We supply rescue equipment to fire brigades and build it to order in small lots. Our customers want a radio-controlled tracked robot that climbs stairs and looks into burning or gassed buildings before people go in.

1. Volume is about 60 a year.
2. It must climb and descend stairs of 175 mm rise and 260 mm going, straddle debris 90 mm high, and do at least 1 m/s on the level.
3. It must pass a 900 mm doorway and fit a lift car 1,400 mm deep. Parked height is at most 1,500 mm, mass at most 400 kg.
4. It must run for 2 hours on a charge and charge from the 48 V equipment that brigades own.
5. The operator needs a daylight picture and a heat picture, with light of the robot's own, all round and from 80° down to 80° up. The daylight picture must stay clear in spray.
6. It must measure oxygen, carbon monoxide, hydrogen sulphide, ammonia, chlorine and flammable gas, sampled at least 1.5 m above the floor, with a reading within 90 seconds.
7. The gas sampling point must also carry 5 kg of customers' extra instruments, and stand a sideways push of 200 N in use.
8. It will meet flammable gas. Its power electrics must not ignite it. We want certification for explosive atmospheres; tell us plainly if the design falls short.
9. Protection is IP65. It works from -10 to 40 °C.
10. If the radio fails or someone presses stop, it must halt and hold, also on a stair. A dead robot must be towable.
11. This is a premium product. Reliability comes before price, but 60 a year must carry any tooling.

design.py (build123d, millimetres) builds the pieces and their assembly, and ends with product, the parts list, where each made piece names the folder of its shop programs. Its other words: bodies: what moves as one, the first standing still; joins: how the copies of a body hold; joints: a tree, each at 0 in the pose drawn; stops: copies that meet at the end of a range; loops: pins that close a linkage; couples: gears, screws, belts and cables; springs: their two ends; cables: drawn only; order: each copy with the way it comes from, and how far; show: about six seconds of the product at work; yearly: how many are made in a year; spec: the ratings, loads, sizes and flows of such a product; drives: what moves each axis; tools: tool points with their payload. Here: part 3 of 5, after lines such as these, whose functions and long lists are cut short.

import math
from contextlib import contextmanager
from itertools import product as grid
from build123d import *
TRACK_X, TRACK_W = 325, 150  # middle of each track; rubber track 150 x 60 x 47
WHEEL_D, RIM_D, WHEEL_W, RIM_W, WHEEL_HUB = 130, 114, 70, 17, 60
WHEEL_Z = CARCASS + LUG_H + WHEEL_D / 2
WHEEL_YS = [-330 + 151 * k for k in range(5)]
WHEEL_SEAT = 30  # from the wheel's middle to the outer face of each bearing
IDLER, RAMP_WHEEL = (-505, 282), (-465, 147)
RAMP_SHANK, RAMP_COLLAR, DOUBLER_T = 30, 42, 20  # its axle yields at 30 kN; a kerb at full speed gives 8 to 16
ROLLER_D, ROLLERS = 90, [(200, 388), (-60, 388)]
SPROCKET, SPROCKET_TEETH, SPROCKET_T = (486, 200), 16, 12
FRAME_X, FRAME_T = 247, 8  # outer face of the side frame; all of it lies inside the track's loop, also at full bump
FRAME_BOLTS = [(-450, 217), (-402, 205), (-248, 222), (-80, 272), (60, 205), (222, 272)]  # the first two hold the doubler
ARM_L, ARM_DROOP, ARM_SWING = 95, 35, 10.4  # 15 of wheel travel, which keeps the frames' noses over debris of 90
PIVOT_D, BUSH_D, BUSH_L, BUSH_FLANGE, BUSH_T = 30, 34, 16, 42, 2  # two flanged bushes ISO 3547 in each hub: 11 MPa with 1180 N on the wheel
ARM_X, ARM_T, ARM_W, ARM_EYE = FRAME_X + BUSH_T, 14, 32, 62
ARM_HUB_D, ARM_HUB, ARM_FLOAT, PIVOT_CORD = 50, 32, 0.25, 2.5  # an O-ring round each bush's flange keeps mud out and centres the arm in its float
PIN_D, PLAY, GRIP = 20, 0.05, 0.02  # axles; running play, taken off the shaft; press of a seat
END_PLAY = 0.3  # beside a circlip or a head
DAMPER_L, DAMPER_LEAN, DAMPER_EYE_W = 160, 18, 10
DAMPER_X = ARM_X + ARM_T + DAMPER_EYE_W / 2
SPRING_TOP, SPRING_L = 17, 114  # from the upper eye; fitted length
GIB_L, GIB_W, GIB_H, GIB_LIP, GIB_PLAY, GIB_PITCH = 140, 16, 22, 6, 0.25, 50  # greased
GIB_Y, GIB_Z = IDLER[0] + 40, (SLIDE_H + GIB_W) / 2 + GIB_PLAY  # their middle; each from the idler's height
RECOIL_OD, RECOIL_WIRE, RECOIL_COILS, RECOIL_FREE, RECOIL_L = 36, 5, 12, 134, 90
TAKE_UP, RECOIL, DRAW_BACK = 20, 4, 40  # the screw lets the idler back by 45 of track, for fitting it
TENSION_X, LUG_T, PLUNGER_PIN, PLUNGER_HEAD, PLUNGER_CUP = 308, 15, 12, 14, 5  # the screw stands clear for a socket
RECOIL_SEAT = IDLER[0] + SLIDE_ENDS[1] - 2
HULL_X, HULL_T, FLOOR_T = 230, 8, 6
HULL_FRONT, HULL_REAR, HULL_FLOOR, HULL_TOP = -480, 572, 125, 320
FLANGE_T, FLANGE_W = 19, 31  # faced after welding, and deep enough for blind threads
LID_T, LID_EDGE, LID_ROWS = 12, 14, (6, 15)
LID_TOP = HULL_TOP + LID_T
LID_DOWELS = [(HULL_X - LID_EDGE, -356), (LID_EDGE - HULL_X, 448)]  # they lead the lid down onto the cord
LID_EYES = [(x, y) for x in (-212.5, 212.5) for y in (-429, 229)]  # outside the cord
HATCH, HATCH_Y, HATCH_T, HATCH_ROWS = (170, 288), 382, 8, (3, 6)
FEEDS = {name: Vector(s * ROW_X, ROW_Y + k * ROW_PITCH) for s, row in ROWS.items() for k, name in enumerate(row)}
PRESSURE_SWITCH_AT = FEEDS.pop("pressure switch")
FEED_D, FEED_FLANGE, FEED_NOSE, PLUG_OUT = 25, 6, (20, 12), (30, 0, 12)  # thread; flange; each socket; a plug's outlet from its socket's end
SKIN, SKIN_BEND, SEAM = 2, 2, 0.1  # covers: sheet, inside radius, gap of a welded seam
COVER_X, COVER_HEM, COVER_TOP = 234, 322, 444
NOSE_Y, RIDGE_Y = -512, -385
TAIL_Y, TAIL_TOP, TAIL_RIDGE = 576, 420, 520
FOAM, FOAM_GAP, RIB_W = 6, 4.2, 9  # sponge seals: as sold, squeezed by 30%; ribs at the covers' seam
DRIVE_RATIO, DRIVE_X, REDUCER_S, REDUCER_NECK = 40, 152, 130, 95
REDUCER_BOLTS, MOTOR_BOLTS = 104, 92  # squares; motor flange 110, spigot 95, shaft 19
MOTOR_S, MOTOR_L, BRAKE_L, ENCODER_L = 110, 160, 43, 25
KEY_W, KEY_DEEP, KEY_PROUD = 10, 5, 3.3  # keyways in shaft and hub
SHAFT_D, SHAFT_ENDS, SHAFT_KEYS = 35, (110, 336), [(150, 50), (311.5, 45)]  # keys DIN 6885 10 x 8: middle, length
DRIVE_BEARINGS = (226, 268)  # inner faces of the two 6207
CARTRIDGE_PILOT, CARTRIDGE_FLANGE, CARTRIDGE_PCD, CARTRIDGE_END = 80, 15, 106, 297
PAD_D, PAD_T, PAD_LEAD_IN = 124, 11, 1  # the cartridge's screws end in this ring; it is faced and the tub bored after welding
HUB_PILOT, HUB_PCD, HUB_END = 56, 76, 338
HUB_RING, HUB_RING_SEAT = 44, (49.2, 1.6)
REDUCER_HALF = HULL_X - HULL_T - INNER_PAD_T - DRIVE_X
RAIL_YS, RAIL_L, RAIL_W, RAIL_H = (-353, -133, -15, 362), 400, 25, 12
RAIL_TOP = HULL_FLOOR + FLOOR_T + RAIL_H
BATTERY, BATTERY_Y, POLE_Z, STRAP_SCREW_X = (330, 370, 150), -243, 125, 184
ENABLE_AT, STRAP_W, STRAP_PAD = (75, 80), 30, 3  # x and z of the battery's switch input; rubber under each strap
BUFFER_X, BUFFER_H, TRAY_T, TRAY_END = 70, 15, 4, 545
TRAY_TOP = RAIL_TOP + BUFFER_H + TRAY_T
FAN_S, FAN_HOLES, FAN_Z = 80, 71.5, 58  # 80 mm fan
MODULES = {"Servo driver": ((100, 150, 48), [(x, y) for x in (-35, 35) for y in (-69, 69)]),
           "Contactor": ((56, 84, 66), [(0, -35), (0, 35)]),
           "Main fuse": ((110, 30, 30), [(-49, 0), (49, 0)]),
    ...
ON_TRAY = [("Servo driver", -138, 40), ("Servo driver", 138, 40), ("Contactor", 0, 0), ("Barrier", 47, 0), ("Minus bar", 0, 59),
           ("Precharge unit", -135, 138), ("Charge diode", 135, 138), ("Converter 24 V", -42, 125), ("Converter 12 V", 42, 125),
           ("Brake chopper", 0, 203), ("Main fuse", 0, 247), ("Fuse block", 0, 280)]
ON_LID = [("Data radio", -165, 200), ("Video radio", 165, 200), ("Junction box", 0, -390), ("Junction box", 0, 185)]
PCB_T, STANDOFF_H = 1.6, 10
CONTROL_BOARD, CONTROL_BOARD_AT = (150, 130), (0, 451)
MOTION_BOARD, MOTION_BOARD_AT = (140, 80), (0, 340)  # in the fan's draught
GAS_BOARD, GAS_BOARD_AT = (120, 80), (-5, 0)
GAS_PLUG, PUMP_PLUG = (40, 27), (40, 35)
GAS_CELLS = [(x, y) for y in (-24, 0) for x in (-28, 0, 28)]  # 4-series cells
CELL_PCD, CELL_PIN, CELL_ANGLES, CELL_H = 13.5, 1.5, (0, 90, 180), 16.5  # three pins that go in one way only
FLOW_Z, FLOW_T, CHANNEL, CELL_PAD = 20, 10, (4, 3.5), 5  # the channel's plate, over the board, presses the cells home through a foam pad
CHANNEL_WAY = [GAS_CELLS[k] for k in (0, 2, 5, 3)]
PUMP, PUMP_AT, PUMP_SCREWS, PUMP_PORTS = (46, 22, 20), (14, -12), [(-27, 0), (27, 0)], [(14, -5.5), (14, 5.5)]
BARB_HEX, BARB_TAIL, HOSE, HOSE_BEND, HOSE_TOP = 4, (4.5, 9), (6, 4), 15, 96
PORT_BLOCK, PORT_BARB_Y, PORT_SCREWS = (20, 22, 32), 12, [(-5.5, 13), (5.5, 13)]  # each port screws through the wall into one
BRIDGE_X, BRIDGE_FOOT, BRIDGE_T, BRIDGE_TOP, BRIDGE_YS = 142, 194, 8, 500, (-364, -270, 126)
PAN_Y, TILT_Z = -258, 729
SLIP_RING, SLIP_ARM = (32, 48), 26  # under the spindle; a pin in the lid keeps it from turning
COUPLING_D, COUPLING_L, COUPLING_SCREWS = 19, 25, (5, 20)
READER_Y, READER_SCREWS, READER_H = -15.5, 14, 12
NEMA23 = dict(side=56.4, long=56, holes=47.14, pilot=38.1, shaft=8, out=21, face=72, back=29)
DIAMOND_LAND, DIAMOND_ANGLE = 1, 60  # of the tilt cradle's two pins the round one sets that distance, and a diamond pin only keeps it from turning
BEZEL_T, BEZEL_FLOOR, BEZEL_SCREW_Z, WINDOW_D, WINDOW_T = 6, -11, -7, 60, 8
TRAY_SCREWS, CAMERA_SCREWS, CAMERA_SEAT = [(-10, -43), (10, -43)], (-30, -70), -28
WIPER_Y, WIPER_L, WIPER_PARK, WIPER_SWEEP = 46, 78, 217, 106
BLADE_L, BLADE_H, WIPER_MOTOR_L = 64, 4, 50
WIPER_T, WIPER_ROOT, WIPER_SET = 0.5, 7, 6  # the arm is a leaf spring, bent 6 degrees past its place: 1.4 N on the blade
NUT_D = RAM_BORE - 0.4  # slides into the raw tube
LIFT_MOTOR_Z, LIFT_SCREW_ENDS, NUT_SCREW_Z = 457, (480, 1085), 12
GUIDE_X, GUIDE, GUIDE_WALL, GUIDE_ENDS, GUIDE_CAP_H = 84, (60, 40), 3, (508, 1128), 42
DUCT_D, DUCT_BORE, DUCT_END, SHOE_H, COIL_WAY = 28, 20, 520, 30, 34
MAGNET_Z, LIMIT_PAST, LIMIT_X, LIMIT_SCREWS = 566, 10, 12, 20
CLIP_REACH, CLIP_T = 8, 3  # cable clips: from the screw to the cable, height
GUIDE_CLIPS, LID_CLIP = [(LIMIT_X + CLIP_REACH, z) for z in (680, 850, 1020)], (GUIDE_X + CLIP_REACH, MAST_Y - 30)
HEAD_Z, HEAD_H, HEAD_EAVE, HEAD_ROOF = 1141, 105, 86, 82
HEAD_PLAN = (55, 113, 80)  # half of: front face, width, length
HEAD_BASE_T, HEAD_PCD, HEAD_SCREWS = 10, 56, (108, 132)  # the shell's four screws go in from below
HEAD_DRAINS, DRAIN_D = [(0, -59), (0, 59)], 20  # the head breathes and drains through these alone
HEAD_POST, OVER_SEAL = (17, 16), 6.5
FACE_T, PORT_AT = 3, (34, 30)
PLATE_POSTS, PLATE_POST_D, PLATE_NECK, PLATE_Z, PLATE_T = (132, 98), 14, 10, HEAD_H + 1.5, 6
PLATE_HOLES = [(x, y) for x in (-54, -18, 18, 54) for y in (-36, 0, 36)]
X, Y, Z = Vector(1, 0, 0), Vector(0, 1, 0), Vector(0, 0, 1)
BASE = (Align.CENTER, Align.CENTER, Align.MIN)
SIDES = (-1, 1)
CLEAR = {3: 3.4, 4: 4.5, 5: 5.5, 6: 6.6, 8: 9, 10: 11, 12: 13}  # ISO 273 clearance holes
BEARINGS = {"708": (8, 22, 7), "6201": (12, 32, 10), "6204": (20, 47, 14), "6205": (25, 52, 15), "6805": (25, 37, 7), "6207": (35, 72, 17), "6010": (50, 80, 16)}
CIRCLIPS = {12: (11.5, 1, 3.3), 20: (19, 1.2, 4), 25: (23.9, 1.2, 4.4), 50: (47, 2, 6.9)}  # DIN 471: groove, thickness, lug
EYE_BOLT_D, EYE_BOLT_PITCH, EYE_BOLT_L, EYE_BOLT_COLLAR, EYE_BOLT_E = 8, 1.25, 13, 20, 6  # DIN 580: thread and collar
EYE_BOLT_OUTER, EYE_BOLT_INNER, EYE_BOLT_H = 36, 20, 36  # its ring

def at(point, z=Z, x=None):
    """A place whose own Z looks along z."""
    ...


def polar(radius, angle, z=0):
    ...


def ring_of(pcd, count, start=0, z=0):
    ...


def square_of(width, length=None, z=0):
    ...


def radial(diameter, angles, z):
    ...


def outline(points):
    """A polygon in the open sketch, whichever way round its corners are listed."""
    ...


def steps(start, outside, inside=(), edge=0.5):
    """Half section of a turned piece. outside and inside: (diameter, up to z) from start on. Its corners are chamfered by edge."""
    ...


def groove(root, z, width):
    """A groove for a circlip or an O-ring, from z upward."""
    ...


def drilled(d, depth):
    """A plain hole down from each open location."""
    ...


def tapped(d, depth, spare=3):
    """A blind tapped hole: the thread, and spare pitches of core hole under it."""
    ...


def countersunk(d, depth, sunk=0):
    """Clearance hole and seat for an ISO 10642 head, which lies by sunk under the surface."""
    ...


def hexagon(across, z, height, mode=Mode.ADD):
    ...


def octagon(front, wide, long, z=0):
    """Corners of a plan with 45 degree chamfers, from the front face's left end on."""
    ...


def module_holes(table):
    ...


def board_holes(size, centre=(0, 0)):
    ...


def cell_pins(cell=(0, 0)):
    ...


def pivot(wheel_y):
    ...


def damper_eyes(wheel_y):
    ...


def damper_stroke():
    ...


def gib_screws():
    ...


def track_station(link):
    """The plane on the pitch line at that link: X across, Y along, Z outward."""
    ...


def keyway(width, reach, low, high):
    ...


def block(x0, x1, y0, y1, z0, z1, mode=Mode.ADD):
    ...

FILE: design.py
def make_head_base():
    inset, (front, wide, long) = SKIN + 0.2, HEAD_PLAN
    with BuildPart() as base:
        with BuildSketch() as plan:
            outline([p[:2] for p in octagon(front - 1, wide - inset, long - inset)])
            fillet(plan.vertices(), 4)
        extrude(amount=HEAD_BASE_T)
        holes = [(CLEAR[5], ring_of(HEAD_PCD, 4, 45)), (DRAIN_D, HEAD_DRAINS), (DUCT_D + 0.4, [(GUIDE_X, 0)]), (3, board_holes(GAS_BOARD, GAS_BOARD_AT)),
                 (CLEAR[4], square_of(*HEAD_SCREWS))]
        with Locations((0, 0, HEAD_BASE_T)):
            for d, points in holes:
                with Locations(*points):
                    drilled(d, HEAD_BASE_T)
        with Locations(*[place for s in SIDES for place in on(port_block_at(s), PORT_SCREWS, -HEAD_BASE_T, -1)]):
            countersunk(4, HEAD_BASE_T)
        with Locations(*on(HOME, square_of(*PLATE_POSTS), 0, -1)):
            countersunk(5, HEAD_BASE_T)
        with Locations(at((wide - inset, 0, HEAD_BASE_T / 2), X)):
            drilled(5, wide - inset - GUIDE_X)
    return base.part


def make_head_post():
    d, high = HEAD_POST
    with BuildPart() as post:
        revolve(steps(0, [(8, OVER_SEAL), (d, high)]))
        with Locations((0, 0, high)):
            drilled(4, high)
    return post.part


def port_block_at(s):
    """On the head's base, behind the front (-1) or rear (1) wall."""
    return at((-s * PORT_AT[0], s * (HEAD_PLAN[2] - SKIN - 0.2), HEAD_BASE_T), Z, -X * s)


def make_port_block():
    """Its face lies on Y = 0."""
    wide, deep, high = PORT_BLOCK
    with BuildPart() as port:
        block(-wide / 2, wide / 2, 0, deep, 0, high)
        block(-wide / 2, wide / 2, 0, FOAM_GAP + 0.3, 0, OVER_SEAL, Mode.SUBTRACT)
        with Locations(at((0, 0, PORT_AT[1] - HEAD_BASE_T), -Y)):
            tapped(10, 10)
        with Locations((0, PORT_BARB_Y, high)):
            tapped(5, 6, spare=4)
        with Locations(*on(HOME, PORT_SCREWS, 0, -1)):
            tapped(4, 7.5)
    return port.part


def flow_plate_blank():
    with BuildPart() as plate:
        with BuildSketch():
            RectangleRounded(*GAS_BOARD, 4)
            with Locations((GAS_PLUG[0], GAS_BOARD[1] / 2)):
                RectangleRounded(20, 46, 4, mode=Mode.SUBTRACT)  # open to the edge: it lifts off past the plugged cables
        extrude(amount=FLOW_T)
        for d, points in ((CLEAR[3], board_holes(GAS_BOARD)), (5, CHANNEL_WAY[::3]), (3, [Vector(PUMP_AT) + p for p in PUMP_SCREWS])):
            with Locations(*on(HOME, points, FLOW_T)):
                drilled(d, FLOW_T)
    return plate.part


def make_flow_plate():
    """The pad closes its channel, and opens it to each cell's face."""
    wide, deep = CHANNEL
    with BuildPart() as plate:
        add(flow_plate_blank())
        with BuildSketch():
            for start, end in zip(CHANNEL_WAY, CHANNEL_WAY[1:]):
                SlotCenterPoint((Vector(start) + end) / 2, end, wide)
        extrude(amount=deep, mode=Mode.SUBTRACT)
    return plate.part


def make_instrument_post():
    """Reaches from the head's base to its roof, and through that by a neck."""
    high, top = HEAD_H - SKIN - HEAD_BASE_T, PLATE_Z - 0.2 - HEAD_BASE_T
    with BuildPart() as post:
        revolve(steps(0, [(PLATE_POST_D, high), (PLATE_NECK - PLAY, top)]))
        with Locations(at((0, 0, top)), at((0, 0, 0), -Z)):
            tapped(5, 15)
    return post.part


def make_instrument_plate():
    """Its free holes are tapped M5, for customers' instruments."""
    with BuildPart() as plate:
        with BuildSketch():
            RectangleRounded(PLATE_POSTS[0] + 20, PLATE_POSTS[1] + 20, 10)
        extrude(amount=PLATE_T)
        with Locations(*on(HOME, PLATE_HOLES, PLATE_T)):
            drilled(5, PLATE_T)
        with Locations(*square_of(*PLATE_POSTS, PLATE_T)):
            countersunk(5, PLATE_T)
    return plate.part


def make_face_plate():
    """Keeps a jet of water off the gas port's washer."""
    half, shoulder = HEAD_PLAN[0], HEAD_H - 14
    with BuildPart() as plate:
        with BuildSketch() as face:
            with BuildLine():
                Polyline((-half, shoulder), (-half, 0), (half, 0), (half, shoulder))
                ThreePointArc((half, shoulder), (0, HEAD_H), (-half, shoulder))
            make_face()
            fillet(face.vertices(), 3)
            with Locations(PORT_AT):
                Circle(10, mode=Mode.SUBTRACT)
        extrude(amount=FACE_T)
    return plate.part


# ---------------------------------------------------------------- standard parts
def turned(start, outside, inside=(), edge=0.3):
    with BuildPart() as part:
        revolve(steps(start, outside, inside, edge))
    return part.part


def make_screw(standard, d, length):
    key = {3: 2.5, 4: 3, 5: 4, 6: 5, 8: 6, 10: 8, 12: 10, 16: 14}[d]
    with BuildPart() as screw:
        revolve(steps(-length, [(d, -0.62 * d if standard == "ISO10642" else 0)], edge=0.1 * d))
        if standard == "ISO4762":
            revolve(steps(0, [({3: 5.5, 4: 7, 5: 8.5, 6: 10, 8: 13, 10: 16}[d], d)], edge=0.06 * d))
            hexagon(key, 0.45 * d, d, Mode.SUBTRACT)
        elif standard == "ISO7380":
            radius, high = {4: 3.8, 6: 5.25}[d], 0.55 * d
            with BuildSketch(Plane.XZ):
                with BuildLine():
                    Polyline((0.4 * radius, high), (0, high), (0, 0), (radius, 0), (radius, 0.15 * high))
                    RadiusArc((radius, 0.15 * high), (0.4 * radius, high), -1.1 * radius)
                make_face()
            revolve()
            hexagon(0.6 * d, 0.15 * d, d, Mode.SUBTRACT)
        elif standard == "ISO10642":
            Cone(0.4 * d, 1.12 * d, 0.72 * d, align=(Align.CENTER, Align.CENTER, Align.MAX))
            hexagon(0.6 * d, -0.45 * d, d, Mode.SUBTRACT)
        elif standard == "ISO4026":
            hexagon(d / 2, -0.4 * length, d, Mode.SUBTRACT)
        else:
            hexagon({12: 18, 16: 24}[d], 0, {12: 7.5, 16: 10}[d])
        if standard not in ("ISO4026", "ISO10642"):
            Cylinder(d / 2, 0.2 * d, align=(Align.CENTER, Align.CENTER, Align.MAX))
    return screw.part


def make_shoulder_screw():
    with BuildPart() as screw:
        revolve(steps(-13, [(8, 0), (10, DAMPER_EYE_W), (16, DAMPER_EYE_W + 7)], edge=0.4))
        hexagon(5, DAMPER_EYE_W + 3, 5, Mode.SUBTRACT)
    return screw.part


def make_nut(d, across, high):
    with BuildPart() as nut:
        hexagon(across, 0, high)
        with Locations((0, 0, high)):
            drilled(d, high)
    return nut.part


def make_dowel(d, length):
    return turned(0, [(d, length)], edge=0.1 * d)


def make_diamond_pin(d, length):
    """A shank p6 for a hole H7, and a head that is relieved so that it bears only along X, on two lands."""
    slope = math.tan(math.radians(DIAMOND_ANGLE / 2))
    half = (DIAMOND_LAND + math.sqrt(d ** 2 - DIAMOND_LAND ** 2) * slope) / 2
    tip = half / slope
    with BuildPart() as pin:
        revolve(steps(0, [(d + GRIP, length / 2), (d, length)], edge=0.1 * d))
        with BuildSketch(Plane.XY.offset(length / 2)):
            Circle(d)
            Polygon((tip, 0), (0, half), (-tip, 0), (0, -half), align=None, mode=Mode.SUBTRACT)
        extrude(amount=length / 2, mode=Mode.SUBTRACT)
    return pin.part


def make_spring_pin(d, length):
    """ISO 8752, as it sits in its hole."""
    with BuildPart() as pin:
        revolve(steps(0, [(d, length)], [(0.6 * d, length)], edge=0.08 * d))
        block(-0.3, 0.3, -d, 0, 0, length, Mode.SUBTRACT)
    return pin.part


def make_eye_bolt_bolt():
    wire = (EYE_BOLT_OUTER - EYE_BOLT_INNER) / 2
    middle = EYE_BOLT_H - EYE_BOLT_OUTER / 2
    with BuildPart() as bolt:
        Cylinder(EYE_BOLT_D / 2, EYE_BOLT_L, align=(Align.CENTER, Align.CENTER, Align.MAX))
        chamfer(bolt.faces().sort_by(Axis.Z)[0].edges(), EYE_BOLT_PITCH * 0.6)
        # the collar rises as a cone into the ring
        Cylinder(EYE_BOLT_COLLAR / 2, 0.45 * EYE_BOLT_E, align=(Align.CENTER, Align.CENTER, Align.MIN))
        with Locations((0, 0, 0.45 * EYE_BOLT_E)):
            Cone(0.49 * EYE_BOLT_COLLAR, 0.28 * wire, 0.55 * EYE_BOLT_E, align=(Align.CENTER, Align.CENTER, Align.MIN))
        with Locations(Location((0, 0, middle), (90, 0, 0))):
            Torus(EYE_BOLT_OUTER / 2 - wire / 2, wire / 2)
    return bolt.part


def make_standoff(high):
    with BuildPart() as standoff:
        hexagon(5.5, 0, high)
        Cylinder(1.5, 6, align=(Align.CENTER, Align.CENTER, Align.MAX))
        with Locations((0, 0, high)):
            drilled(3, 6.5)
    return standoff.part


def make_bearing_ring(number, outer):
    bore, outside, width = BEARINGS[number]
    split_at = bore + 0.32 * (outside - bore)
    return turned(0, [(outside if outer else split_at, width)], [(split_at + 0.6 if outer else bore, width)], 0.3 if bore < 15 else 0.6)


def make_circlip(d):
    root, thick, lug = CIRCLIPS[d]
    with BuildPart() as clip:
        with BuildSketch():
            with Locations((0, 0.13 * lug)):
                Circle(root / 2 + 0.52 * lug)
            Rectangle(3 * lug, root / 2 + lug, align=(Align.CENTER, Align.MAX))
            Circle(root / 2 + lug, mode=Mode.INTERSECT)
            Circle(root / 2, mode=Mode.SUBTRACT)
            Rectangle(0.9 * lug, root, align=(Align.CENTER, Align.MAX), mode=Mode.SUBTRACT)
            with Locations(*[polar(root / 2 + lug / 2, -90 + s * math.degrees(lug / (root / 2 + lug / 2))) for s in SIDES]):
                Circle(0.22 * lug, mode=Mode.SUBTRACT)
        extrude(amount=thick)
    return clip.part


def make_shaft_seal(d, outside, width):
    """The air side lies on Z = 0."""
    r, rim = d / 2, outside / 2
    with BuildPart() as seal:
        with BuildSketch(Plane.XZ):
            outline([(r + 1.5, 0), (rim - 0.5, 0), (rim, 0.7), (rim, width), (rim - 2, width), (rim - 2, 2), (r + 3, 2), (r + 3, width - 0.5),
                     (r + 1.5, width - 0.5), (r, 0.72 * width), (r + 1.5, 2), (r, 0.6)])
        revolve()
    return seal.part


def make_o_ring(bore, cord=2):
    with BuildPart() as ring:
        Torus((bore + cord) / 2, cord / 2)
    return ring.part


def sponge_ring(inner):
    """A strip of sponge rubber that lies round that sketch, drawn as sold and so into what it presses on."""
    with BuildPart() as seal:
        with BuildSketch():
            add(inner)
            offset(amount=FOAM, kind=Kind.INTERSECTION)  # butted at the corners
            add(inner, mode=Mode.SUBTRACT)
        extrude(amount=FOAM)
    return seal.part


def make_hem_seal():
    with BuildSketch() as inner:
        with Locations((0, (NOSE_Y + TAIL_Y) / 2)):
            Rectangle(2 * (COVER_X - SKIN - FOAM_GAP), TAIL_Y - NOSE_Y - 2 * (SKIN + FOAM_GAP))
    with BuildPart() as seal:
        add(sponge_ring(inner.sketch))
        with GridLocations(0, 400, 1, 3):
            Box(2 * COVER_X, 10, 3, align=BASE, mode=Mode.SUBTRACT)  # drains
    return seal.part


def make_cell_pad():
    with BuildPart() as pad:
        with BuildSketch():
            with Locations((0, -12)):
                Rectangle(82, 48)
            with Locations(*GAS_CELLS):
                Circle(7.5, mode=Mode.SUBTRACT)
        extrude(amount=CELL_PAD)
    return pad.part


def make_head_seal():
    """Stuck on the head's base, it shuts the joint with the walls, outside their screws."""
    with BuildSketch() as inner:
        outline([p[:2] for p in octagon(*HEAD_PLAN)])
        offset(amount=-SKIN - FOAM_GAP, kind=Kind.INTERSECTION)
    return sponge_ring(inner.sketch)


def make_collar_seal(*size):
    """Stuck under the deck, it hugs a round or rectangular post."""
    size = [across - 3.3 for across in size]  # squeezed by 28%
    with BuildSketch() as inner:
        if len(size) == 1:
            Circle(size[0] / 2)
        else:
            Rectangle(*size)
    return sponge_ring(inner.sketch)


def make_strap_pad():
    with BuildPart() as pad:
        Box(BATTERY[0] - 10, STRAP_W, STRAP_PAD, align=BASE)
    return pad.part


def make_cable_clip():
    """The screw's hole lies on the origin, the cable along Y at -X."""
    with BuildPart() as clip:
        block(-CLIP_REACH, 4, -4, 4, 0, CLIP_T)
        with Locations(at((-CLIP_REACH, 0, CLIP_T + 0.5), Y)):
            Cylinder(CLIP_T + 0.4, 8)
            Cylinder(1.9, 8, mode=Mode.SUBTRACT)
        with Locations((0, 0, CLIP_T)):
            drilled(CLEAR[3], CLIP_T)
    return clip.part


def make_valve(high):
    with BuildPart() as valve:
        revolve(steps(-HATCH_T, [(12, 0), (11, high)]))
        hexagon(17, 0, 6)
    return valve.part


def make_pressure_switch():
    """Screwed into the lid from below, it feels the outside air through its shank. Its socket looks along X."""
    with BuildPart() as switch:
        revolve(steps(-LID_T, [(12, 0), (24, 36)], [(3, 0), (0, 36)]))
        hexagon(24, 0, 8)
        with Locations(at((0, 0, 2 * PLUG_OUT[2]), X)):
            Cylinder(7, PLUG_OUT[0], align=BASE)
    return switch.part


def make_feed_through():
    nose, long = FEED_NOSE
    with BuildPart() as feed:
        revolve(steps(-LID_T - long, [(nose, -LID_T), (FEED_D, 0), (nose, FEED_FLANGE + long)], edge=0.8))
        hexagon(30, 0, FEED_FLANGE)
    return feed.part


def make_angled_plug():
    """Z = 0 lies on the end of its socket; the lead leaves along X."""
    (nose, long), (reach, _, high) = FEED_NOSE, PLUG_OUT
    with BuildPart() as plug:
        revolve(steps(2 - long, [(nose + 6, 3), (nose, high + 9)], [(nose, 0), (0, high + 9)], edge=0.8))
        with Locations(at((0, 0, high), X)):
            Cylinder(8, reach, align=BASE)
    return plug.part


def make_key(length):
    with BuildPart() as key:
        with BuildSketch():
            SlotOverall(length, KEY_W)
        extrude(amount=8)
    return key.part


def make_gland(d, cable, thread):
    with BuildPart() as gland:
        revolve(steps(-thread, [(d, 0), (d + 2, 1.2 * d)], [(cable, 1.2 * d)], edge=0.8))
        hexagon(d + 4, 0, 0.28 * d)
        hexagon(d + 4, 0.4 * d, 0.4 * d)
        with Locations((0, 0, 1.2 * d)):
            drilled(cable, 1.2 * d + thread)
    return gland.part


def make_coupling(motor_shaft):
    with BuildPart() as coupling:
        revolve(steps(0, [(COUPLING_D, COUPLING_L)], [(8, 12), (motor_shaft, COUPLING_L)]))
        for z in (9, 12, 15):
            groove(14, z, 0.8)
        with Locations(*[place for z in COUPLING_SCREWS for place in radial(COUPLING_D, [90], z)]):
            drilled(4, COUPLING_D / 2)
    return coupling.part

# ---------------------------------------------------------------- bought drive units
def make_reducer_housing():
    """Z is the output axis; the motor stands at -X."""
    half, pilot = REDUCER_HALF, DRIVE_BEARINGS[0] - DRIVE_X - 0.2
    with BuildPart() as housing:
        Box(REDUCER_S, REDUCER_S, 2 * half)
        fillet(housing.edges().filter_by(Axis.Z), 10)
        with Locations(at((-REDUCER_NECK, 0, 0), X, Y)):
            Cylinder(50, REDUCER_NECK, align=BASE)
            Box(MOTOR_S, MOTOR_S, 15, align=BASE)
        revolve(steps(half, [(BEARINGS["6207"][1] - PLAY, pilot)], [(62, pilot)]))  # pilot, which also keeps the bearing in
        Cylinder(56, 70, mode=Mode.SUBTRACT)
        Cylinder(25.2, 2 * half, mode=Mode.SUBTRACT)
        with Locations(at((-REDUCER_NECK, 0, 0), -X, Y)):
            drilled(95, 4)
            drilled(30.4, 50)
            with Locations((0, 0, -24)):
                Cylinder(22.2, 12, mode=Mode.SUBTRACT)
            with Locations(*square_of(MOTOR_BOLTS)):
                drilled(8, 15)
        with Locations(*square_of(REDUCER_BOLTS, z=half)):
            drilled(10, 20)
    return housing.part


def make_reducer_output():
    half = REDUCER_HALF
    with BuildPart() as sleeve:
        revolve(steps(-half, [(50, -34.9), (60, 16), (106, 32), (60, 34.9), (50, half)], [(SHAFT_D, half)]))
        keyway(KEY_W, SHAFT_D / 2 + KEY_PROUD, -half, half)
    return sleeve.part


def make_reducer_input():
    with BuildPart() as pinion:
        revolve(steps(5, [(30, 18.1), (44, 29.9), (30, 64)], [(19, 42), (0, 64)]))
        keyway(6, 12.3, 5, 42)
    return pinion.part


def make_motor_case():
    with BuildPart() as case:
        block(-MOTOR_S / 2, MOTOR_S / 2, -MOTOR_S / 2, MOTOR_S / 2, -MOTOR_L, -12)
        chamfer(case.edges().filter_by(Axis.Z), 29)
        block(-MOTOR_S / 2, MOTOR_S / 2, -MOTOR_S / 2, MOTOR_S / 2, -12, 0)
        Cylinder((95 - PLAY) / 2, 3, align=BASE)
        revolve(steps(-MOTOR_L - 1, [(14.4, 14 - MOTOR_L), (100, -16), (19.4, 4)], edge=0), mode=Mode.SUBTRACT)
        with Locations(*square_of(MOTOR_BOLTS)):
            drilled(CLEAR[8], 12)
        block(-20, 20, -MOTOR_S / 2 - 22, -MOTOR_S / 2, 20 - MOTOR_L, 60 - MOTOR_L)  # power plug
    return case.part


def make_motor_stator():
    return turned(18 - MOTOR_L, [(90, 36 - MOTOR_L), (100, -38), (90, -20)], [(62, -20)], 1)


def make_motor_rotor():
    tail = -MOTOR_L - BRAKE_L - ENCODER_L + 6
    with BuildPart() as rotor:  # encoder stub, brake disc, magnets, shaft
        revolve(steps(tail, [(14, -MOTOR_L - 8), (76, -MOTOR_L - 1), (14, 36 - MOTOR_L), (60, -38), (19, 40)]))
        block(6, 12, -3, 3, 8, 36)
    return rotor.part


def make_motor_brake():
    return turned(-MOTOR_L - BRAKE_L, [(103, -MOTOR_L)], [(14.4, -MOTOR_L - 8.5), (80, -MOTOR_L)], 1)


def make_motor_encoder():
    back = -MOTOR_L - BRAKE_L
    return turned(back - ENCODER_L, [(58, back)], [(0, back - ENCODER_L + 4), (14.4, back)], 1)


def make_stepper_case(motor):
    side, long, through = motor["side"], motor["long"], motor is NEMA23
    with BuildPart() as case:
        block(-side / 2, side / 2, -side / 2, side / 2, -long, 0)
        chamfer(case.edges().filter_by(Axis.Z), 3 if through else 4.5)
        Cylinder(motor["pilot"] / 2, 1.6, align=BASE)
        with Locations((0, 0, 1.6)):
            drilled(motor["shaft"] + 0.2, 12)
        with Locations(*square_of(motor["holes"])):
            drilled(5.1 if through else 3, 5 if through else 4.5)
        if through:
            with Locations(*square_of(motor["holes"] + 5, z=-5 - long / 2)):
                Box(15, 15, long, mode=Mode.SUBTRACT)  # room for the screw heads
    return case.part


def make_stepper_shaft(motor):
    return turned(-9, [(motor["shaft"], motor["out"])])


def make_encoder_reader():
    with BuildPart() as reader:
        block(-12, 12, READER_Y - 5, READER_Y + 5, -READER_H, 0)
        with Locations(*[(s * READER_SCREWS / 2, READER_Y) for s in SIDES]):
            drilled(3, 7)
    return reader.part


def make_slip_ring_stator():
    """Hangs on its rotor; Z = 0 is the end of the pan spindle."""
    d, long = SLIP_RING
    with BuildPart() as stator:
        revolve(steps(-3 - long, [(d, -3)], [(0, -15), (8.2, -3)]))
        block(-6, 6, -SLIP_ARM - 6, 0, -3 - long, -long)
        block(-2.6, 2.6, -SLIP_ARM - 6, 4 - SLIP_ARM, -3 - long, -long, Mode.SUBTRACT)  # fork for the pin
    return stator.part


def make_lift_motor_case():
    with BuildPart() as case:  # driver, motor, planetary gearbox, pilot
        revolve(steps(-120, [(38, -108), (41.6, -41.5), (42, 0), (25, 2.5)], [(0, -9), (8.2, 2.5)]))
        with Locations(*ring_of(32, 4, 45)):
            drilled(4, 8)
    return case.part


def make_lift_screw():
    seat = BRIDGE_TOP + BEARINGS["6201"][2]
    with BuildPart() as screw:
        revolve(steps(LIFT_SCREW_ENDS[0], [(8, BRIDGE_TOP - 6), (12, seat), (16, LIFT_SCREW_ENDS[1])]))
        groove(CIRCLIPS[12][0], BRIDGE_TOP - 1.1, 1.1)
    return screw.part


def make_lift_nut():
    with BuildPart() as nut:
        revolve(steps(-6, [(44, 0), (NUT_D, 30)], [(16.1, 30)]))
        with Locations(*radial(NUT_D, (0, 180), NUT_SCREW_Z)):
            drilled(4, 7)
    return nut.part


# ---------------------------------------------------------------- bought electrics and optics
def make_battery():
    with BuildPart() as battery:
        Box(*BATTERY, align=BASE)
        fillet(battery.edges().filter_by(Axis.Y).group_by(Axis.Z)[-1], 4)
        with Locations((0, 0, -6)):
            Box(BATTERY[0] - 30, RAIL_YS[1] - RAIL_YS[0] - RAIL_W - 0.4, 6, align=BASE)  # sits between its two rails
        with Locations(*[at((s * 40, BATTERY[1] / 2, POLE_Z), Y) for s in SIDES]):
            Cylinder(9, 10, align=BASE)  # plus and minus plugs
        with Locations(at((ENABLE_AT[0], BATTERY[1] / 2, ENABLE_AT[1]), Y)):
            Cylinder(6, 10, align=BASE)  # plug for the key switch
    return battery.part


def make_module(kind):
    (wide, long, high), holes = MODULES[kind]
    along = abs(holes[0][1]) > abs(holes[0][0])
    wide, long = (wide, long - 24) if along else (wide - 24, long)
    with BuildPart() as module:
        Box(*MODULES[kind][0][:2], 3, align=BASE)
        if kind == "Contactor":
            Cylinder(wide / 2 - 1, high - 8, align=BASE)
            with GridLocations(28, 0, 2, 1):
                Cylinder(7, high, align=BASE)
        else:
            Box(wide, long, high - 8, align=BASE)
            with GridLocations(0, long - 14, 1, 2):
                Box(wide - 10, 12, high, align=BASE)  # plug rows
        if kind in ("Servo driver", "Converter", "Radio", "Brake chopper"):
            with GridLocations(10, 0, int(wide // 10), 1):
                Box(2, long - 36, high - 1, align=BASE)  # fins
        with Locations(*[(x, y, 3) for x, y in holes]):
            drilled(CLEAR[4], 3)
    return module.part


def make_fan():
    with BuildPart() as fan:
        with BuildSketch():
            RectangleRounded(FAN_S, FAN_S, 4)
            Circle(FAN_S / 2 - 2, mode=Mode.SUBTRACT)
            Circle(16)
            with PolarLocations(26, 7):
                Rectangle(28, 2, rotation=20)
            with Locations(*square_of(FAN_HOLES)):
                Circle(CLEAR[4] / 2, mode=Mode.SUBTRACT)
        extrude(amount=25)
    return fan.part


def make_drive_camera_case():
    with BuildPart() as case:
        revolve(steps(-60, [(56, 0), (76, 18)], [(0, 12), (54, 18)], edge=1))
        revolve(steps(0, [(88, 32)], [(84, 32)], edge=0).rotate(Axis.Z, 25), revolution_arc=130)  # visor
        revolve(steps(0, [(88, 2)], [(60, 2)], edge=0).rotate(Axis.Z, 25), revolution_arc=130)
    return case.part


def make_drive_camera_window():
    with BuildPart() as window:
        revolve(steps(12, [(54, 15), (24, 17)]))
        with Locations(*ring_of(43, 10, 0, 15)):
            drilled(5, 1)
    return window.part


def make_drive_camera_emitters():
    with BuildPart() as emitters:
        with Locations(*ring_of(43, 10, 0, 14)):
            Cylinder(2.5, 2.5, align=BASE)
    return emitters.part


def make_stop_button_head():
    with BuildPart() as head:
        revolve(steps(11, [(22, 20), (40, 39)], edge=0))
        fillet(head.edges().group_by(Axis.Z)[-1], 8)
    return head.part


def make_key_switch():
    with BuildPart() as switch:
        revolve(steps(-45, [(20, -13), (22, 0), (29, 11), (20, 18)], edge=0.8))
        block(-1, 1, -11, 11, 18, 38)
    return switch.part


def make_whip(length, coil, clamp=None):
    with BuildPart() as whip:  # N plug, lower rod with its joint, loading coil, upper rod, tip
        revolve(steps(0, [(19, 20), (8, 82), (10, 98), (8, 160), (6, coil), (11, coil + 52), (4, length - 12), (6, length)],
                      [(16, 9), (0, length)], edge=0.8))
        if clamp:
            with Locations(at((0, 0, clamp), -X)):
                add(turned(0, [(4, 9), (8, 15)], edge=0.8))
    return whip.part


def make_camera(lens):
    """A block camera that lies on its tray and looks along Z."""
    with BuildPart() as camera:
        block(-25, 25, CAMERA_SEAT, -CAMERA_SEAT, -90, -14)
        revolve(steps(-14, [(lens, -2)], [(0, -5), (lens - 8, -2)]))
        with Locations(*[at((0, CAMERA_SEAT, z), -Y) for z in CAMERA_SCREWS]):
            drilled(3, 6)
    return camera.part


def make_wiper_blade():
    with BuildPart() as blade:
        with BuildSketch(Plane.XZ.offset(-WIPER_L)):
            outline([(-2, BLADE_H), (2, BLADE_H), (0.4, -0.1), (-0.4, -0.1)])  # its lip lies on the glass
        extrude(amount=BLADE_L)
        with Locations((0, WIPER_L - BLADE_L / 2, BLADE_H)):
            Box(4, 8, 1, align=BASE)  # saddle for the arm
    return blade.part


def make_wiper_motor_shaft():
    seat = BEZEL_T - BEZEL_FLOOR + WIPER_ROOT
    with BuildPart() as shaft:
        revolve(steps(5, [(4, seat - 4), (8, seat), (3, seat + 4.5)], edge=0.3))
        block(1.1, 2, -2, 2, seat, seat + 4.5, Mode.SUBTRACT)
    return shaft.part


def make_lamp_reflector():
    with BuildPart() as reflector:
        with BuildSketch(Plane.XZ):
            outline([(4.5, 0), (5.5, 0), (8, 9), (7.2, 9)])
        revolve()
    return reflector.part


def make_breather_drain():
    with BuildPart() as drain:
        revolve(steps(-HEAD_BASE_T, [(DRAIN_D, 0), (22, 10)]))
        hexagon(24, 0, 6)
    return drain.part


def make_gas_cell():
    with BuildPart() as cell:
        revolve(steps(0, [(20, CELL_H)], [(0, CELL_H - 0.5), (14, CELL_H)], 0.2))
        with Locations(*cell_pins()):
            Cylinder(CELL_PIN / 2, 4.3, align=(Align.CENTER, Align.CENTER, Align.MAX))
    return cell.part


def barb_tail():
    d, long = BARB_TAIL
    return turned(0, [(d, long)], [(2.5, long)], 0.4)


def make_hose_barb():
    with BuildPart() as barb:
        revolve(steps(-5, [(5, 0)], edge=0.4))
        hexagon(8, 0, BARB_HEX)
        with Locations((0, 0, BARB_HEX)):
            drilled(2.5, BARB_HEX + 5)
            add(barb_tail())
    return barb.part


def make_gas_pump():
    wide, deep, high = PUMP
    with BuildPart() as pump:
        Box(wide + 16, deep, 3, align=BASE)
        Box(*PUMP, align=BASE)
        with Locations((PUMP_PORTS[0][0], 0, high - 7)):
            Cylinder(deep / 2 - 3, 3, align=BASE, mode=Mode.SUBTRACT)  # the diaphragm's chamber
        with Locations(*on(HOME, PUMP_PORTS, high)):
            drilled(2.5, 5)
            add(barb_tail())
        with Locations(*on(HOME, PUMP_SCREWS, 3)):
            drilled(CLEAR[3], 3)
    return pump.part


def flow_plate_at():
    return Pos(*GAS_BOARD_AT, HEAD_BASE_T + STANDOFF_H + PCB_T + FLOW_Z)


def barbs_at():
    """In the head, in the order that the gas passes them: front block, pump in and out, plate in and out, rear block."""
    front, rear = [port_block_at(s) * Pos(0, PORT_BARB_Y, PORT_BLOCK[2] + BARB_HEX) for s in SIDES]
    pump, plate = on(flow_plate_at() * Pos(PUMP_AT), PUMP_PORTS, FLOW_T + PUMP[2]), on(flow_plate_at(), CHANNEL_WAY[::3], FLOW_T + BARB_HEX)
    return [place.position for place in (front, *pump, *plate, rear)]


def make_hose(k):
    """An arch from one barb to the next."""
    start, end = barbs_at()[2 * k:2 * k + 2]
    with BuildPart() as hose:
        with BuildLine() as way:
            FilletPolyline(start, (start.X, start.Y, HOSE_TOP), (end.X, end.Y, HOSE_TOP), end, radius=HOSE_BEND)
        with BuildSketch(Plane(start)):
            Circle(HOSE[0] / 2)
            Circle(HOSE[1] / 2, mode=Mode.SUBTRACT)
        sweep(path=way.wire())
    return hose.part


def make_microphone():
    with BuildPart() as microphone:
        revolve(steps(-30, [(22, 0), (20, 11)], [(0, 4), (6, 11)], 1))
        with BuildSketch():
            RegularPolygon(13, 6, major_radius=False, rotation=30)
        extrude(amount=4)
    return microphone.part


def make_range_sensor_case():
    with BuildPart() as case:
        revolve(steps(-40, [(22, 0), (27, 12)], [(0, 8), (12, 12)], 1))
        hexagon(30, 0, 4)
    return case.part


def make_limit_switch():
    with BuildPart() as switch:
        with BuildSketch():
            Rectangle(LIMIT_SCREWS + 12, 14)
            with GridLocations(LIMIT_SCREWS, 0, 2, 1):
                SlotCenterToCenter(5, CLEAR[3], mode=Mode.SUBTRACT)  # its switching point is set in these
        extrude(amount=7)
    return switch.part


# ---------------------------------------------------------------- where every copy sits, and the order of assembly
PLACES, BODIES, JOINS, JOINTS, COUPLES, LOOPS, STOPS, SPRINGS, DRIVES = {}, {"hull": []}, [], [], [], [], [], [], []
ORDER, BENCH = [], []
HOME = Location()


def put(piece, place, body="hull"):
    PLACES.setdefault(piece, []).append(place)
    BODIES.setdefault(body, []).append(f"{piece}-{len(PLACES[piece])}")
    return BODIES[body][-1]


def step(copies, way=None, travel=60, **words):
    """One step of assembly: the copies come from way, or along the path in words."""
    (BENCH[-1] if BENCH else ORDER).append({"put": copies, **({"from": Vector(way), "travel": travel} if way is not None else {}), **words})


def up(place):
    return Plane(place).z_dir


def fit(piece, *places, body="hull", way=1, travel=60, join=None):
    """Places copies and brings them in one step: along their own Z (way 1 or -1), or from the direction given. way None starts a group."""
    copies = [put(piece, place, body) for place in places]
    step(copies, up(places[0]) * way if isinstance(way, int) else way, travel)
    if join:
        JOINS.extend([copy, *join] for copy in copies)
    return copies[0]


def screws(size, places, body="hull", standard="ISO4762"):
    """Screws that look the same way go in together. Socket heads are class 12.9, bolts 10.9; all are set with medium threadlocker."""
    ways = {}
    for place in places:
        ways.setdefault(tuple(round(c, 4) for c in up(place)), []).append(place)
    for same in ways.values():
        fit(f"{SCREW_NAMES[standard]} {size}", *same, body=body, travel=int(size.split("x")[1]) + 4)


def screws_from_the_sides(size, places, clear, body="hull"):
    """Cap screws that have something over them: they are brought in sideways at clear from their seats."""
    for s in SIDES:
        same = [place for place in places if (place.position.X > 0) == (s > 0)]
        step([put(f"Cap screw {size}", place, body) for place in same], path=[up(same[0]) * clear, X * s * 460])


def unit(parts, place, way=1, travel=60, **words):
    """The parts of one bought unit, as (piece, body)."""
    copies = [put(piece, place, body) for piece, body in parts]
    step(copies, up(place) * way if isinstance(way, int) else way, travel, **words)
    return copies


def bearing(number, place, shaft, housing, way=1, travel=60, seats=(None, None)):
    """shaft and housing: the bodies that carry its rings; seats: the copies that they are pressed on and into."""
    rings = unit([(f"Bearing {number} inner ring", shaft), (f"Bearing {number} outer ring", housing)], place, way, travel)
    JOINS.extend([ring, seat, "press"] for ring, seat in zip(rings, seats) if seat)
    return rings


@contextmanager
def bench(name, way=None, travel=60, **words):
    """What is put inside is built aside first, then brought in as one."""
    BENCH.append([])
    yield
    built = BENCH.pop()
    (BENCH[-1] if BENCH else ORDER).append({"group": name, "steps": built})
    step([f"@{name}"], way, travel, **words)


def hinge(name, on, point, axis, **words):
    JOINTS.append({"name": name, "type": "hinge", "on": on, "moves": name, "at": Vector(point), "axis": Vector(axis), **words})


def on(place, points, z=0, way=1):
    """Places at those points of a place's XY plane, at height z, looking up or down."""
    return [place * at(Vector(p) + Z * z, Z * way) for p in points]


def side_at(s, point=(0, 0), x=0, angle=0):
    """On side s at (y, z), x from the middle; its Z looks outward."""
    way = polar(1, angle)
    return at((s * x, *tuple(point)[:2]), X * s, Vector(0, way.X, way.Y))


def plate_at(s, outer, t, point=(0, 0)):
    """A flat plate drawn in (y, z), whose outer face lies at outer on side s."""
    return at((outer - t if s > 0 else -outer, *point), X, Y)


SCREW_NAMES = {"ISO4762": "Cap screw", "ISO7380": "Button screw", "ISO10642": "Countersunk screw", "ISO4017": "Bolt", "ISO4026": "Set screw"}
HAND = {-1: "left", 1: "right"}
HOSES = ("Inlet hose", "Pump hose", "Exhaust hose")


def build_tub():
    floor = fit("Hull floor", HOME, way=None)
    fit("Floor rail", *[Pos(0, y, HULL_FLOOR + FLOOR_T) for y in RAIL_YS], travel=200, join=(floor, "weld"))
    sides = [fit("Hull side", plate_at(s, HULL_X, HULL_T), way=X * s, join=(floor, "weld")) for s in SIDES]
    for s, side in zip(SIDES, sides):
        fit("Frame boss", *[side_at(s, p, HULL_X) for p in FRAME_BOLTS], join=(side, "weld"))
        fit("Drive pad", side_at(s, SPROCKET, HULL_X), join=(side, "weld"))  # stitches, between the reducer's screws
        fit("Reducer pad", side_at(s, SPROCKET, HULL_X - HULL_T) * at((0, 0, 0), -Z), join=(side, "weld"))
    flange = fit("Hull flange", Pos(0, 0, HULL_TOP - FLANGE_T), join=(floor, "weld"))
    bow = fit("Bow cover", HOME, way=-Y, travel=100, join=(floor, "weld"))  # along the chin
    JOINS.extend([copy, side, "weld"] for copy in (flange, bow) for side in sides)
    fit("Dowel 10x24", *on(HOME, LID_DOWELS, HULL_TOP - 12), travel=20, join=(flange, "press"))


def sprocket_at(s):
    """Turned so that a tooth stands in a window of the track."""
    window = track_station(2.5).origin - Vector(SPROCKET)
    return side_at(s, SPROCKET, angle=math.degrees(math.atan2(window.Y, window.X)))


def build_drive(s):
    track, rotor = f"{HAND[s]} track", f"{HAND[s]} rotor"
    still, turning = side_at(s, SPROCKET), sprocket_at(s)
    flange = at((s * DRIVE_X, SPROCKET[0] - REDUCER_NECK, SPROCKET[1]), Y)
    keys = [turning * at((SHAFT_D / 2 - KEY_DEEP, 0, middle), X) for middle, _ in SHAFT_KEYS]
    with bench(f"{HAND[s]} cartridge", X * s, 160):
        cartridge = fit("Cartridge", still, way=None)
        fit("O-ring 76.5", still * Pos(0, 0, HULL_X - HULL_T / 2), way=-1)
        with bench(f"{HAND[s]} shaft", -X * s, 130):
            shaft = fit("Drive shaft", turning, body=track, way=None)
            for way, x in zip(SIDES, DRIVE_BEARINGS):
                bearing("6207", still * Pos(0, 0, x), track, "hull", way, 140, (shaft, cartridge))
            for (_, length), place in zip(SHAFT_KEYS, keys):
                fit(f"Key 10x8x{length}", place, body=track, travel=20, join=(shaft, "press"))
        fit("Shaft seal 55", still * at((0, 0, CARTRIDGE_END - 0.5), -Z), way=-1, join=(cartridge, "press"))
    screws("M8x25", on(still, ring_of(CARTRIDGE_PCD, 6), HULL_X + PAD_T + CARTRIDGE_FLANGE))
    # The reducer slides onto the shaft and into the cartridge's bore, which centres it, before it is screwed to the hull.
    with bench(f"{HAND[s]} gear motor", path=[X * -116 * s, -Y * 15, Z * 220]):
        reducer = [put("Reducer housing", still * Pos(0, 0, DRIVE_X)), put("Reducer output", turning * Pos(0, 0, DRIVE_X), track),
                   put("Reducer input", flange, rotor)]
        step(reducer)
        motor = unit([("Motor case", "hull"), ("Motor stator", "hull"), ("Motor rotor", rotor), ("Motor brake", "hull"), ("Motor encoder", "hull")], flange, -1)
        screws("M8x25", on(flange, square_of(MOTOR_BOLTS), -12, -1))
    fit("Sealing washer", *on(still, square_of(REDUCER_BOLTS), HULL_X), travel=10)
    screws("M10x30", on(still, square_of(REDUCER_BOLTS), HULL_X + 1.5))
    hinge(track, "hull", (s * TRACK_X, *SPROCKET), X)
    hinge(rotor, "hull", flange.position, Y)
    COUPLES.append({"follows": rotor, "drive": track, "ratio": s * DRIVE_RATIO, "between": [reducer[2], reducer[1]], "unit": True})
    DRIVES.append({"joint": track, "by": [motor[0], motor[2]], "rated": 170, "peak": 300, "speed": 450, "brake": True})


def build_wheel(s, point, name, carrier, axle_copy, piece="Wheel", number="6204"):
    bore, _, width = BEARINGS[number]
    middle = side_at(s, point, TRACK_X)
    with bench(name, X * s, 80):
        wheel = fit(piece, middle, body=name, way=None)
        for way in SIDES:
            face = middle * at((0, 0, 0), Z * way)
            tyre = fit("Tyre", face * Pos(0, 0, WHEEL_W / 2 - RIM_W), body=name, travel=25, join=(wheel, "glue"))
            bearing(number, face * Pos(0, 0, WHEEL_SEAT - width), carrier, name, 1, 25, (axle_copy, wheel))
    fit(f"Circlip {bore}", middle * Pos(0, 0, WHEEL_SEAT + END_PLAY), body=carrier, travel=15, join=(axle_copy, "snap"))
    hinge(name, carrier, middle.position, X)
    return name, tyre


def build_station(s, k, y):
    arm, damper, rod = (f"{HAND[s]} {word} {k + 1}" for word in ("arm", "damper", "damper rod"))
    low, top = (Vector(s * DAMPER_X, p.X, p.Y) for p in damper_eyes(y))
    seat = side_at(s, pivot(y), ARM_X, -ARM_DROOP)
    with bench(arm, X * s, 30):
        lever = fit("Swing arm", seat, body=arm, way=None)
        shaft = fit("Wheel axle", side_at(s, (y, WHEEL_Z)), body=arm, travel=20, join=(lever, "weld"))
        for face in (seat * at((0, 0, 0), -Z), seat * Pos(0, 0, ARM_HUB)):
            fit("Arm bush", face, body=arm, travel=20, join=(lever, "press"))
            fit("O-ring 42", face * Pos(0, 0, BUSH_T / 2), body=arm, travel=10)
    fit("Arm pin", side_at(s, pivot(y)), travel=60)
    fit("Lock nut M16", side_at(s, pivot(y), FRAME_X - FRAME_T) * at((0, 0, 0), -Z), travel=15)
    strut = at(top, low - top, (low - top).cross(X))
    parts = [put("Damper body", strut, damper), put("Damper rod", strut, rod), put("Damper spring", strut * Pos(0, 0, SPRING_TOP), damper)]
    step(parts, X * s, 120)
    for eye, body in zip(damper_eyes(y), (arm, "hull")):
        fit("Shoulder screw", side_at(s, eye, ARM_X + ARM_T), body=body, travel=30)
    hinge(arm, "hull", seat.position, X, range=[0, ARM_SWING])
    hinge(damper, "hull", top, X)
    JOINTS.append({"name": rod, "type": "slide", "on": damper, "moves": rod, "at": low, "axis": -up(strut), "range": [0, damper_stroke()]})
    LOOPS.append({"between": [rod, arm], "at": low, "axis": X})
    STOPS.extend({"joint": arm, "at": angle, "between": parts[:2]} for angle in (0, ARM_SWING))
    SPRINGS.append({"copy": parts[2], "from": [damper, top + up(strut) * SPRING_TOP], "to": [rod, top + up(strut) * (SPRING_TOP + SPRING_L)]})
    return build_wheel(s, (y, WHEEL_Z), f"{HAND[s]} wheel {k + 1}", arm, shaft)


def build_idler(s, frame):
    body, line = f"{HAND[s]} idler slide", at((s * TENSION_X, RECOIL_SEAT, IDLER[1]), Y, X * s)
    lug_y = RECOIL_L + PLUNGER_HEAD + TAKE_UP + DRAW_BACK  # the spring runs out to the plunger's clip before the idler follows
    fit("Tension lug", line * Pos(0, 0, lug_y), way=X * s, join=(frame, "weld"))
    with bench(body, X * s, 100):
        slide = fit("Idler slide", side_at(s, IDLER, FRAME_X), body=body, way=None)
        shaft = fit("Idler axle", side_at(s, IDLER), body=body, travel=20, join=(slide, "weld"))
        seat = fit("Spring lug", line * Pos(0, 0, -LUG_T), body=body, way=X * s, join=(slide, "weld"))
        spring = fit("Recoil spring", line)
        plunger = fit("Plunger", line, travel=140)
        clip = fit("Circlip 12", line * Pos(0, 0, -LUG_T - TAKE_UP - CIRCLIPS[12][1]), way=-1, travel=10, join=(plunger, "snap"))
    fit("Gib", *[at((s * FRAME_X, GIB_Y, IDLER[1] + way * GIB_Z), X * s, Y * s * way) for way in SIDES], travel=30)
    screws("M8x30", [side_at(s, p, FRAME_X + GIB_H) for p in gib_screws()])
    fit("Lock nut M16", line * Pos(0, 0, lug_y + LUG_T), way=X * s)
    screws("M16x100", [line * Pos(0, 0, RECOIL_L + PLUNGER_HEAD - PLUNGER_CUP + 100)], standard="ISO4017")
    # The band is drawn at full droop; the idler moves forward only as far as the rising road wheels slacken it.
    JOINTS.append({"name": body, "type": "slide", "on": "hull", "moves": body, "at": [s * FRAME_X, *IDLER], "axis": -Y, "range": [-RECOIL, TAKE_UP]})
    STOPS.extend({"joint": body, "at": end, "between": [seat, stop]} for end, stop in ((-RECOIL, plunger), (TAKE_UP, clip)))
    SPRINGS.append({"copy": spring, "from": [body, line.position], "to": ["hull", line.position + Y * RECOIL_L]})
    return build_wheel(s, IDLER, f"{HAND[s]} idler", body, shaft)


def build_running_gear(s):
    with bench(f"{HAND[s]} running gear", X * s, 150):
        frame = fit("Side frame", plate_at(s, FRAME_X, FRAME_T), way=None)
        fit("Doubler", plate_at(s, FRAME_X + DOUBLER_T, DOUBLER_T), way=X * s, join=(frame, "weld"))  # no seam beside the arm's hub
        fit("Damper boss", *[side_at(s, damper_eyes(y)[1], FRAME_X) for y in WHEEL_YS], travel=20, join=(frame, "weld"))
        axles = [fit("Roller axle", side_at(s, point), travel=20, join=(frame, "weld")) for point in ROLLERS]
        wheels = [*[build_station(s, k, y) for k, y in enumerate(WHEEL_YS)], build_idler(s, frame)]
        for k, (point, shaft) in enumerate(zip(ROLLERS, axles)):
            name = f"{HAND[s]} roller {k + 1}"
            wheels.append((name, fit("Return roller", side_at(s, point, TRACK_X), body=name, travel=80)))
            fit("Circlip 20", side_at(s, point, TRACK_X + WHEEL_W / 2 + END_PLAY), travel=15, join=(shaft, "snap"))
            hinge(name, "hull", (s * TRACK_X, *point), X)
        shaft = fit("Ramp axle", side_at(s, RAMP_WHEEL, angle=180))
        fit("Lock nut M16", side_at(s, RAMP_WHEEL, FRAME_X - FRAME_T) * at((0, 0, 0), -Z), travel=15)
    screws("M12x45", [side_at(s, p, FRAME_X + DOUBLER_T) for p in FRAME_BOLTS[:2]], standard="ISO4017")
    screws("M12x25", [side_at(s, p, FRAME_X) for p in FRAME_BOLTS[2:]], standard="ISO4017")
    return [*wheels, build_wheel(s, RAMP_WHEEL, f"{HAND[s]} ramp wheel", "hull", shaft, "Ramp wheel", "6205")]


def build_track(s, wheels):
    track, turning = f"{HAND[s]} track", sprocket_at(s)
    with bench(f"{HAND[s]} hub", X * s):
        hub = fit("Sprocket hub", turning, body=track, way=None)
        fit("Seal sleeve", turning, body=track, way=-1, travel=20, join=(hub, "press"))
    sprocket = fit("Sprocket", turning * Pos(0, 0, TRACK_X - SPROCKET_T / 2), body=track)
    screws("M8x25", on(turning, ring_of(HUB_PCD, 6), TRACK_X + SPROCKET_T / 2), track)
    fit("O-ring 44", turning * Pos(0, 0, HUB_END - HUB_RING_SEAT[1] / 2), body=track, travel=10)
    fit("End plate", turning * Pos(0, 0, HUB_END), body=track)
    fit("Sealing washer", turning * Pos(0, 0, HUB_END + 6), body=track, travel=10)
    screws("M10x25", [turning * Pos(0, 0, HUB_END + 7.5)], track)
    band = put("Track", at((s * TRACK_X, 0, 0), X, Y))
    step([band], in_place="opened")  # the band is endless: it goes over the sprocket, then over the idler, whose screw is run back for that
    COUPLES.extend({"follows": name, "drive": track, "between": [wheel, sprocket], "belt": band} for name, wheel in wheels)


def mount_modules(table, z):
    for name, x, y in table:
        fit(name, Pos(x, y, z))
    screws("M4x8", on(HOME, module_holes(table), z + 3))


def mount_board(piece, size, centre, base):
    fit("Standoff", *on(base, board_holes(size, centre)), travel=15)
    fit(piece, base * Pos(*centre, STANDOFF_H))
    screws("M3x6", on(base, board_holes(size, centre), STANDOFF_H + PCB_T))


def build_electrics():
    buffers = list(grid((-BUFFER_X, BUFFER_X), RAIL_YS[2:]))
    fit("Rubber buffer", *on(HOME, buffers, RAIL_TOP), travel=200)
    with bench("tray", path=[Z * 2, -Y * 12, Z * 200]):
        fit("Tray", Pos(0, 0, TRAY_TOP), way=None)
        fan = at((0, TRAY_END, TRAY_TOP + FAN_Z), -Y)
        fit("Fan", fan)
        screws("M4x30", on(fan, square_of(FAN_HOLES), 25))
        mount_modules(ON_TRAY, TRAY_TOP)
    screws("M6x10", on(HOME, buffers, TRAY_TOP))
    mount_board("Control board", CONTROL_BOARD, CONTROL_BOARD_AT, Pos(0, 0, TRAY_TOP))
    mount_board("Motion board", MOTION_BOARD, MOTION_BOARD_AT, Pos(0, 0, TRAY_TOP))
    fit("Battery", Pos(0, BATTERY_Y, RAIL_TOP), travel=200)
    for k, y in enumerate(RAIL_YS[:2]):
        with bench(f"strap {k + 1}", Z, 200):
            strap = fit("Battery strap", at((0, y, RAIL_TOP), Z, Y), way=None)
            fit("Strap pad", Pos(0, y, RAIL_TOP + BATTERY[2] - 0.2 * STRAP_PAD), way=-1, travel=160, join=(strap, "glue"))
    screws("M6x12", on(HOME, grid((-STRAP_SCREW_X, STRAP_SCREW_X), RAIL_YS[:2]), RAIL_TOP + SKIN))


def plug_at(name, way):
    """A feed-through's plug over (1) or under (-1) the lid. Those under it look at the hatch; those over it forward, to their lane or radio."""
    point, s = FEEDS[name], math.copysign(1, FEEDS[name].X)
    if way < 0:
        return at(point + Z * (HULL_TOP - FEED_NOSE[1]), -Z, -X * s)
    return at(point + Z * (LID_TOP + FEED_FLANGE + FEED_NOSE[1]), Z, X * (s if name in ("data", "video") else -s) - Y)


def pressure_switch_at():
    return at(PRESSURE_SWITCH_AT + Z * HULL_TOP, -Z, -X)


def build_lid():
    lid = fit("Lid", HOME, way=None)
    fit("Hem seal", Pos(0, 0, LID_TOP), join=(lid, "glue"))
    fit("Feed-through", *on(HOME, FEEDS.values(), LID_TOP))
    fit("Angled plug", *[plug_at(name, 1) for name in FEEDS], travel=20)
    fit("Pressure switch", pressure_switch_at())
    mount_modules(ON_LID, LID_TOP)
    fit("Washer M10", *on(HOME, LID_EYES, LID_TOP), travel=10)
    fit("Lifting eye", *[at((x, y, LID_TOP + 2), Z, Y) for x, y in LID_EYES], travel=20)  # rings lengthwise, to pass the covers' ribs
    fit("Spring pin 5x60", Pos(0, PAN_Y - SLIP_ARM, LID_TOP - 8), travel=20, join=(lid, "press"))
    fit("Cable clip", Pos(*LID_CLIP, LID_TOP))
    screws("M3x8", [Pos(*LID_CLIP, LID_TOP + CLIP_T)])
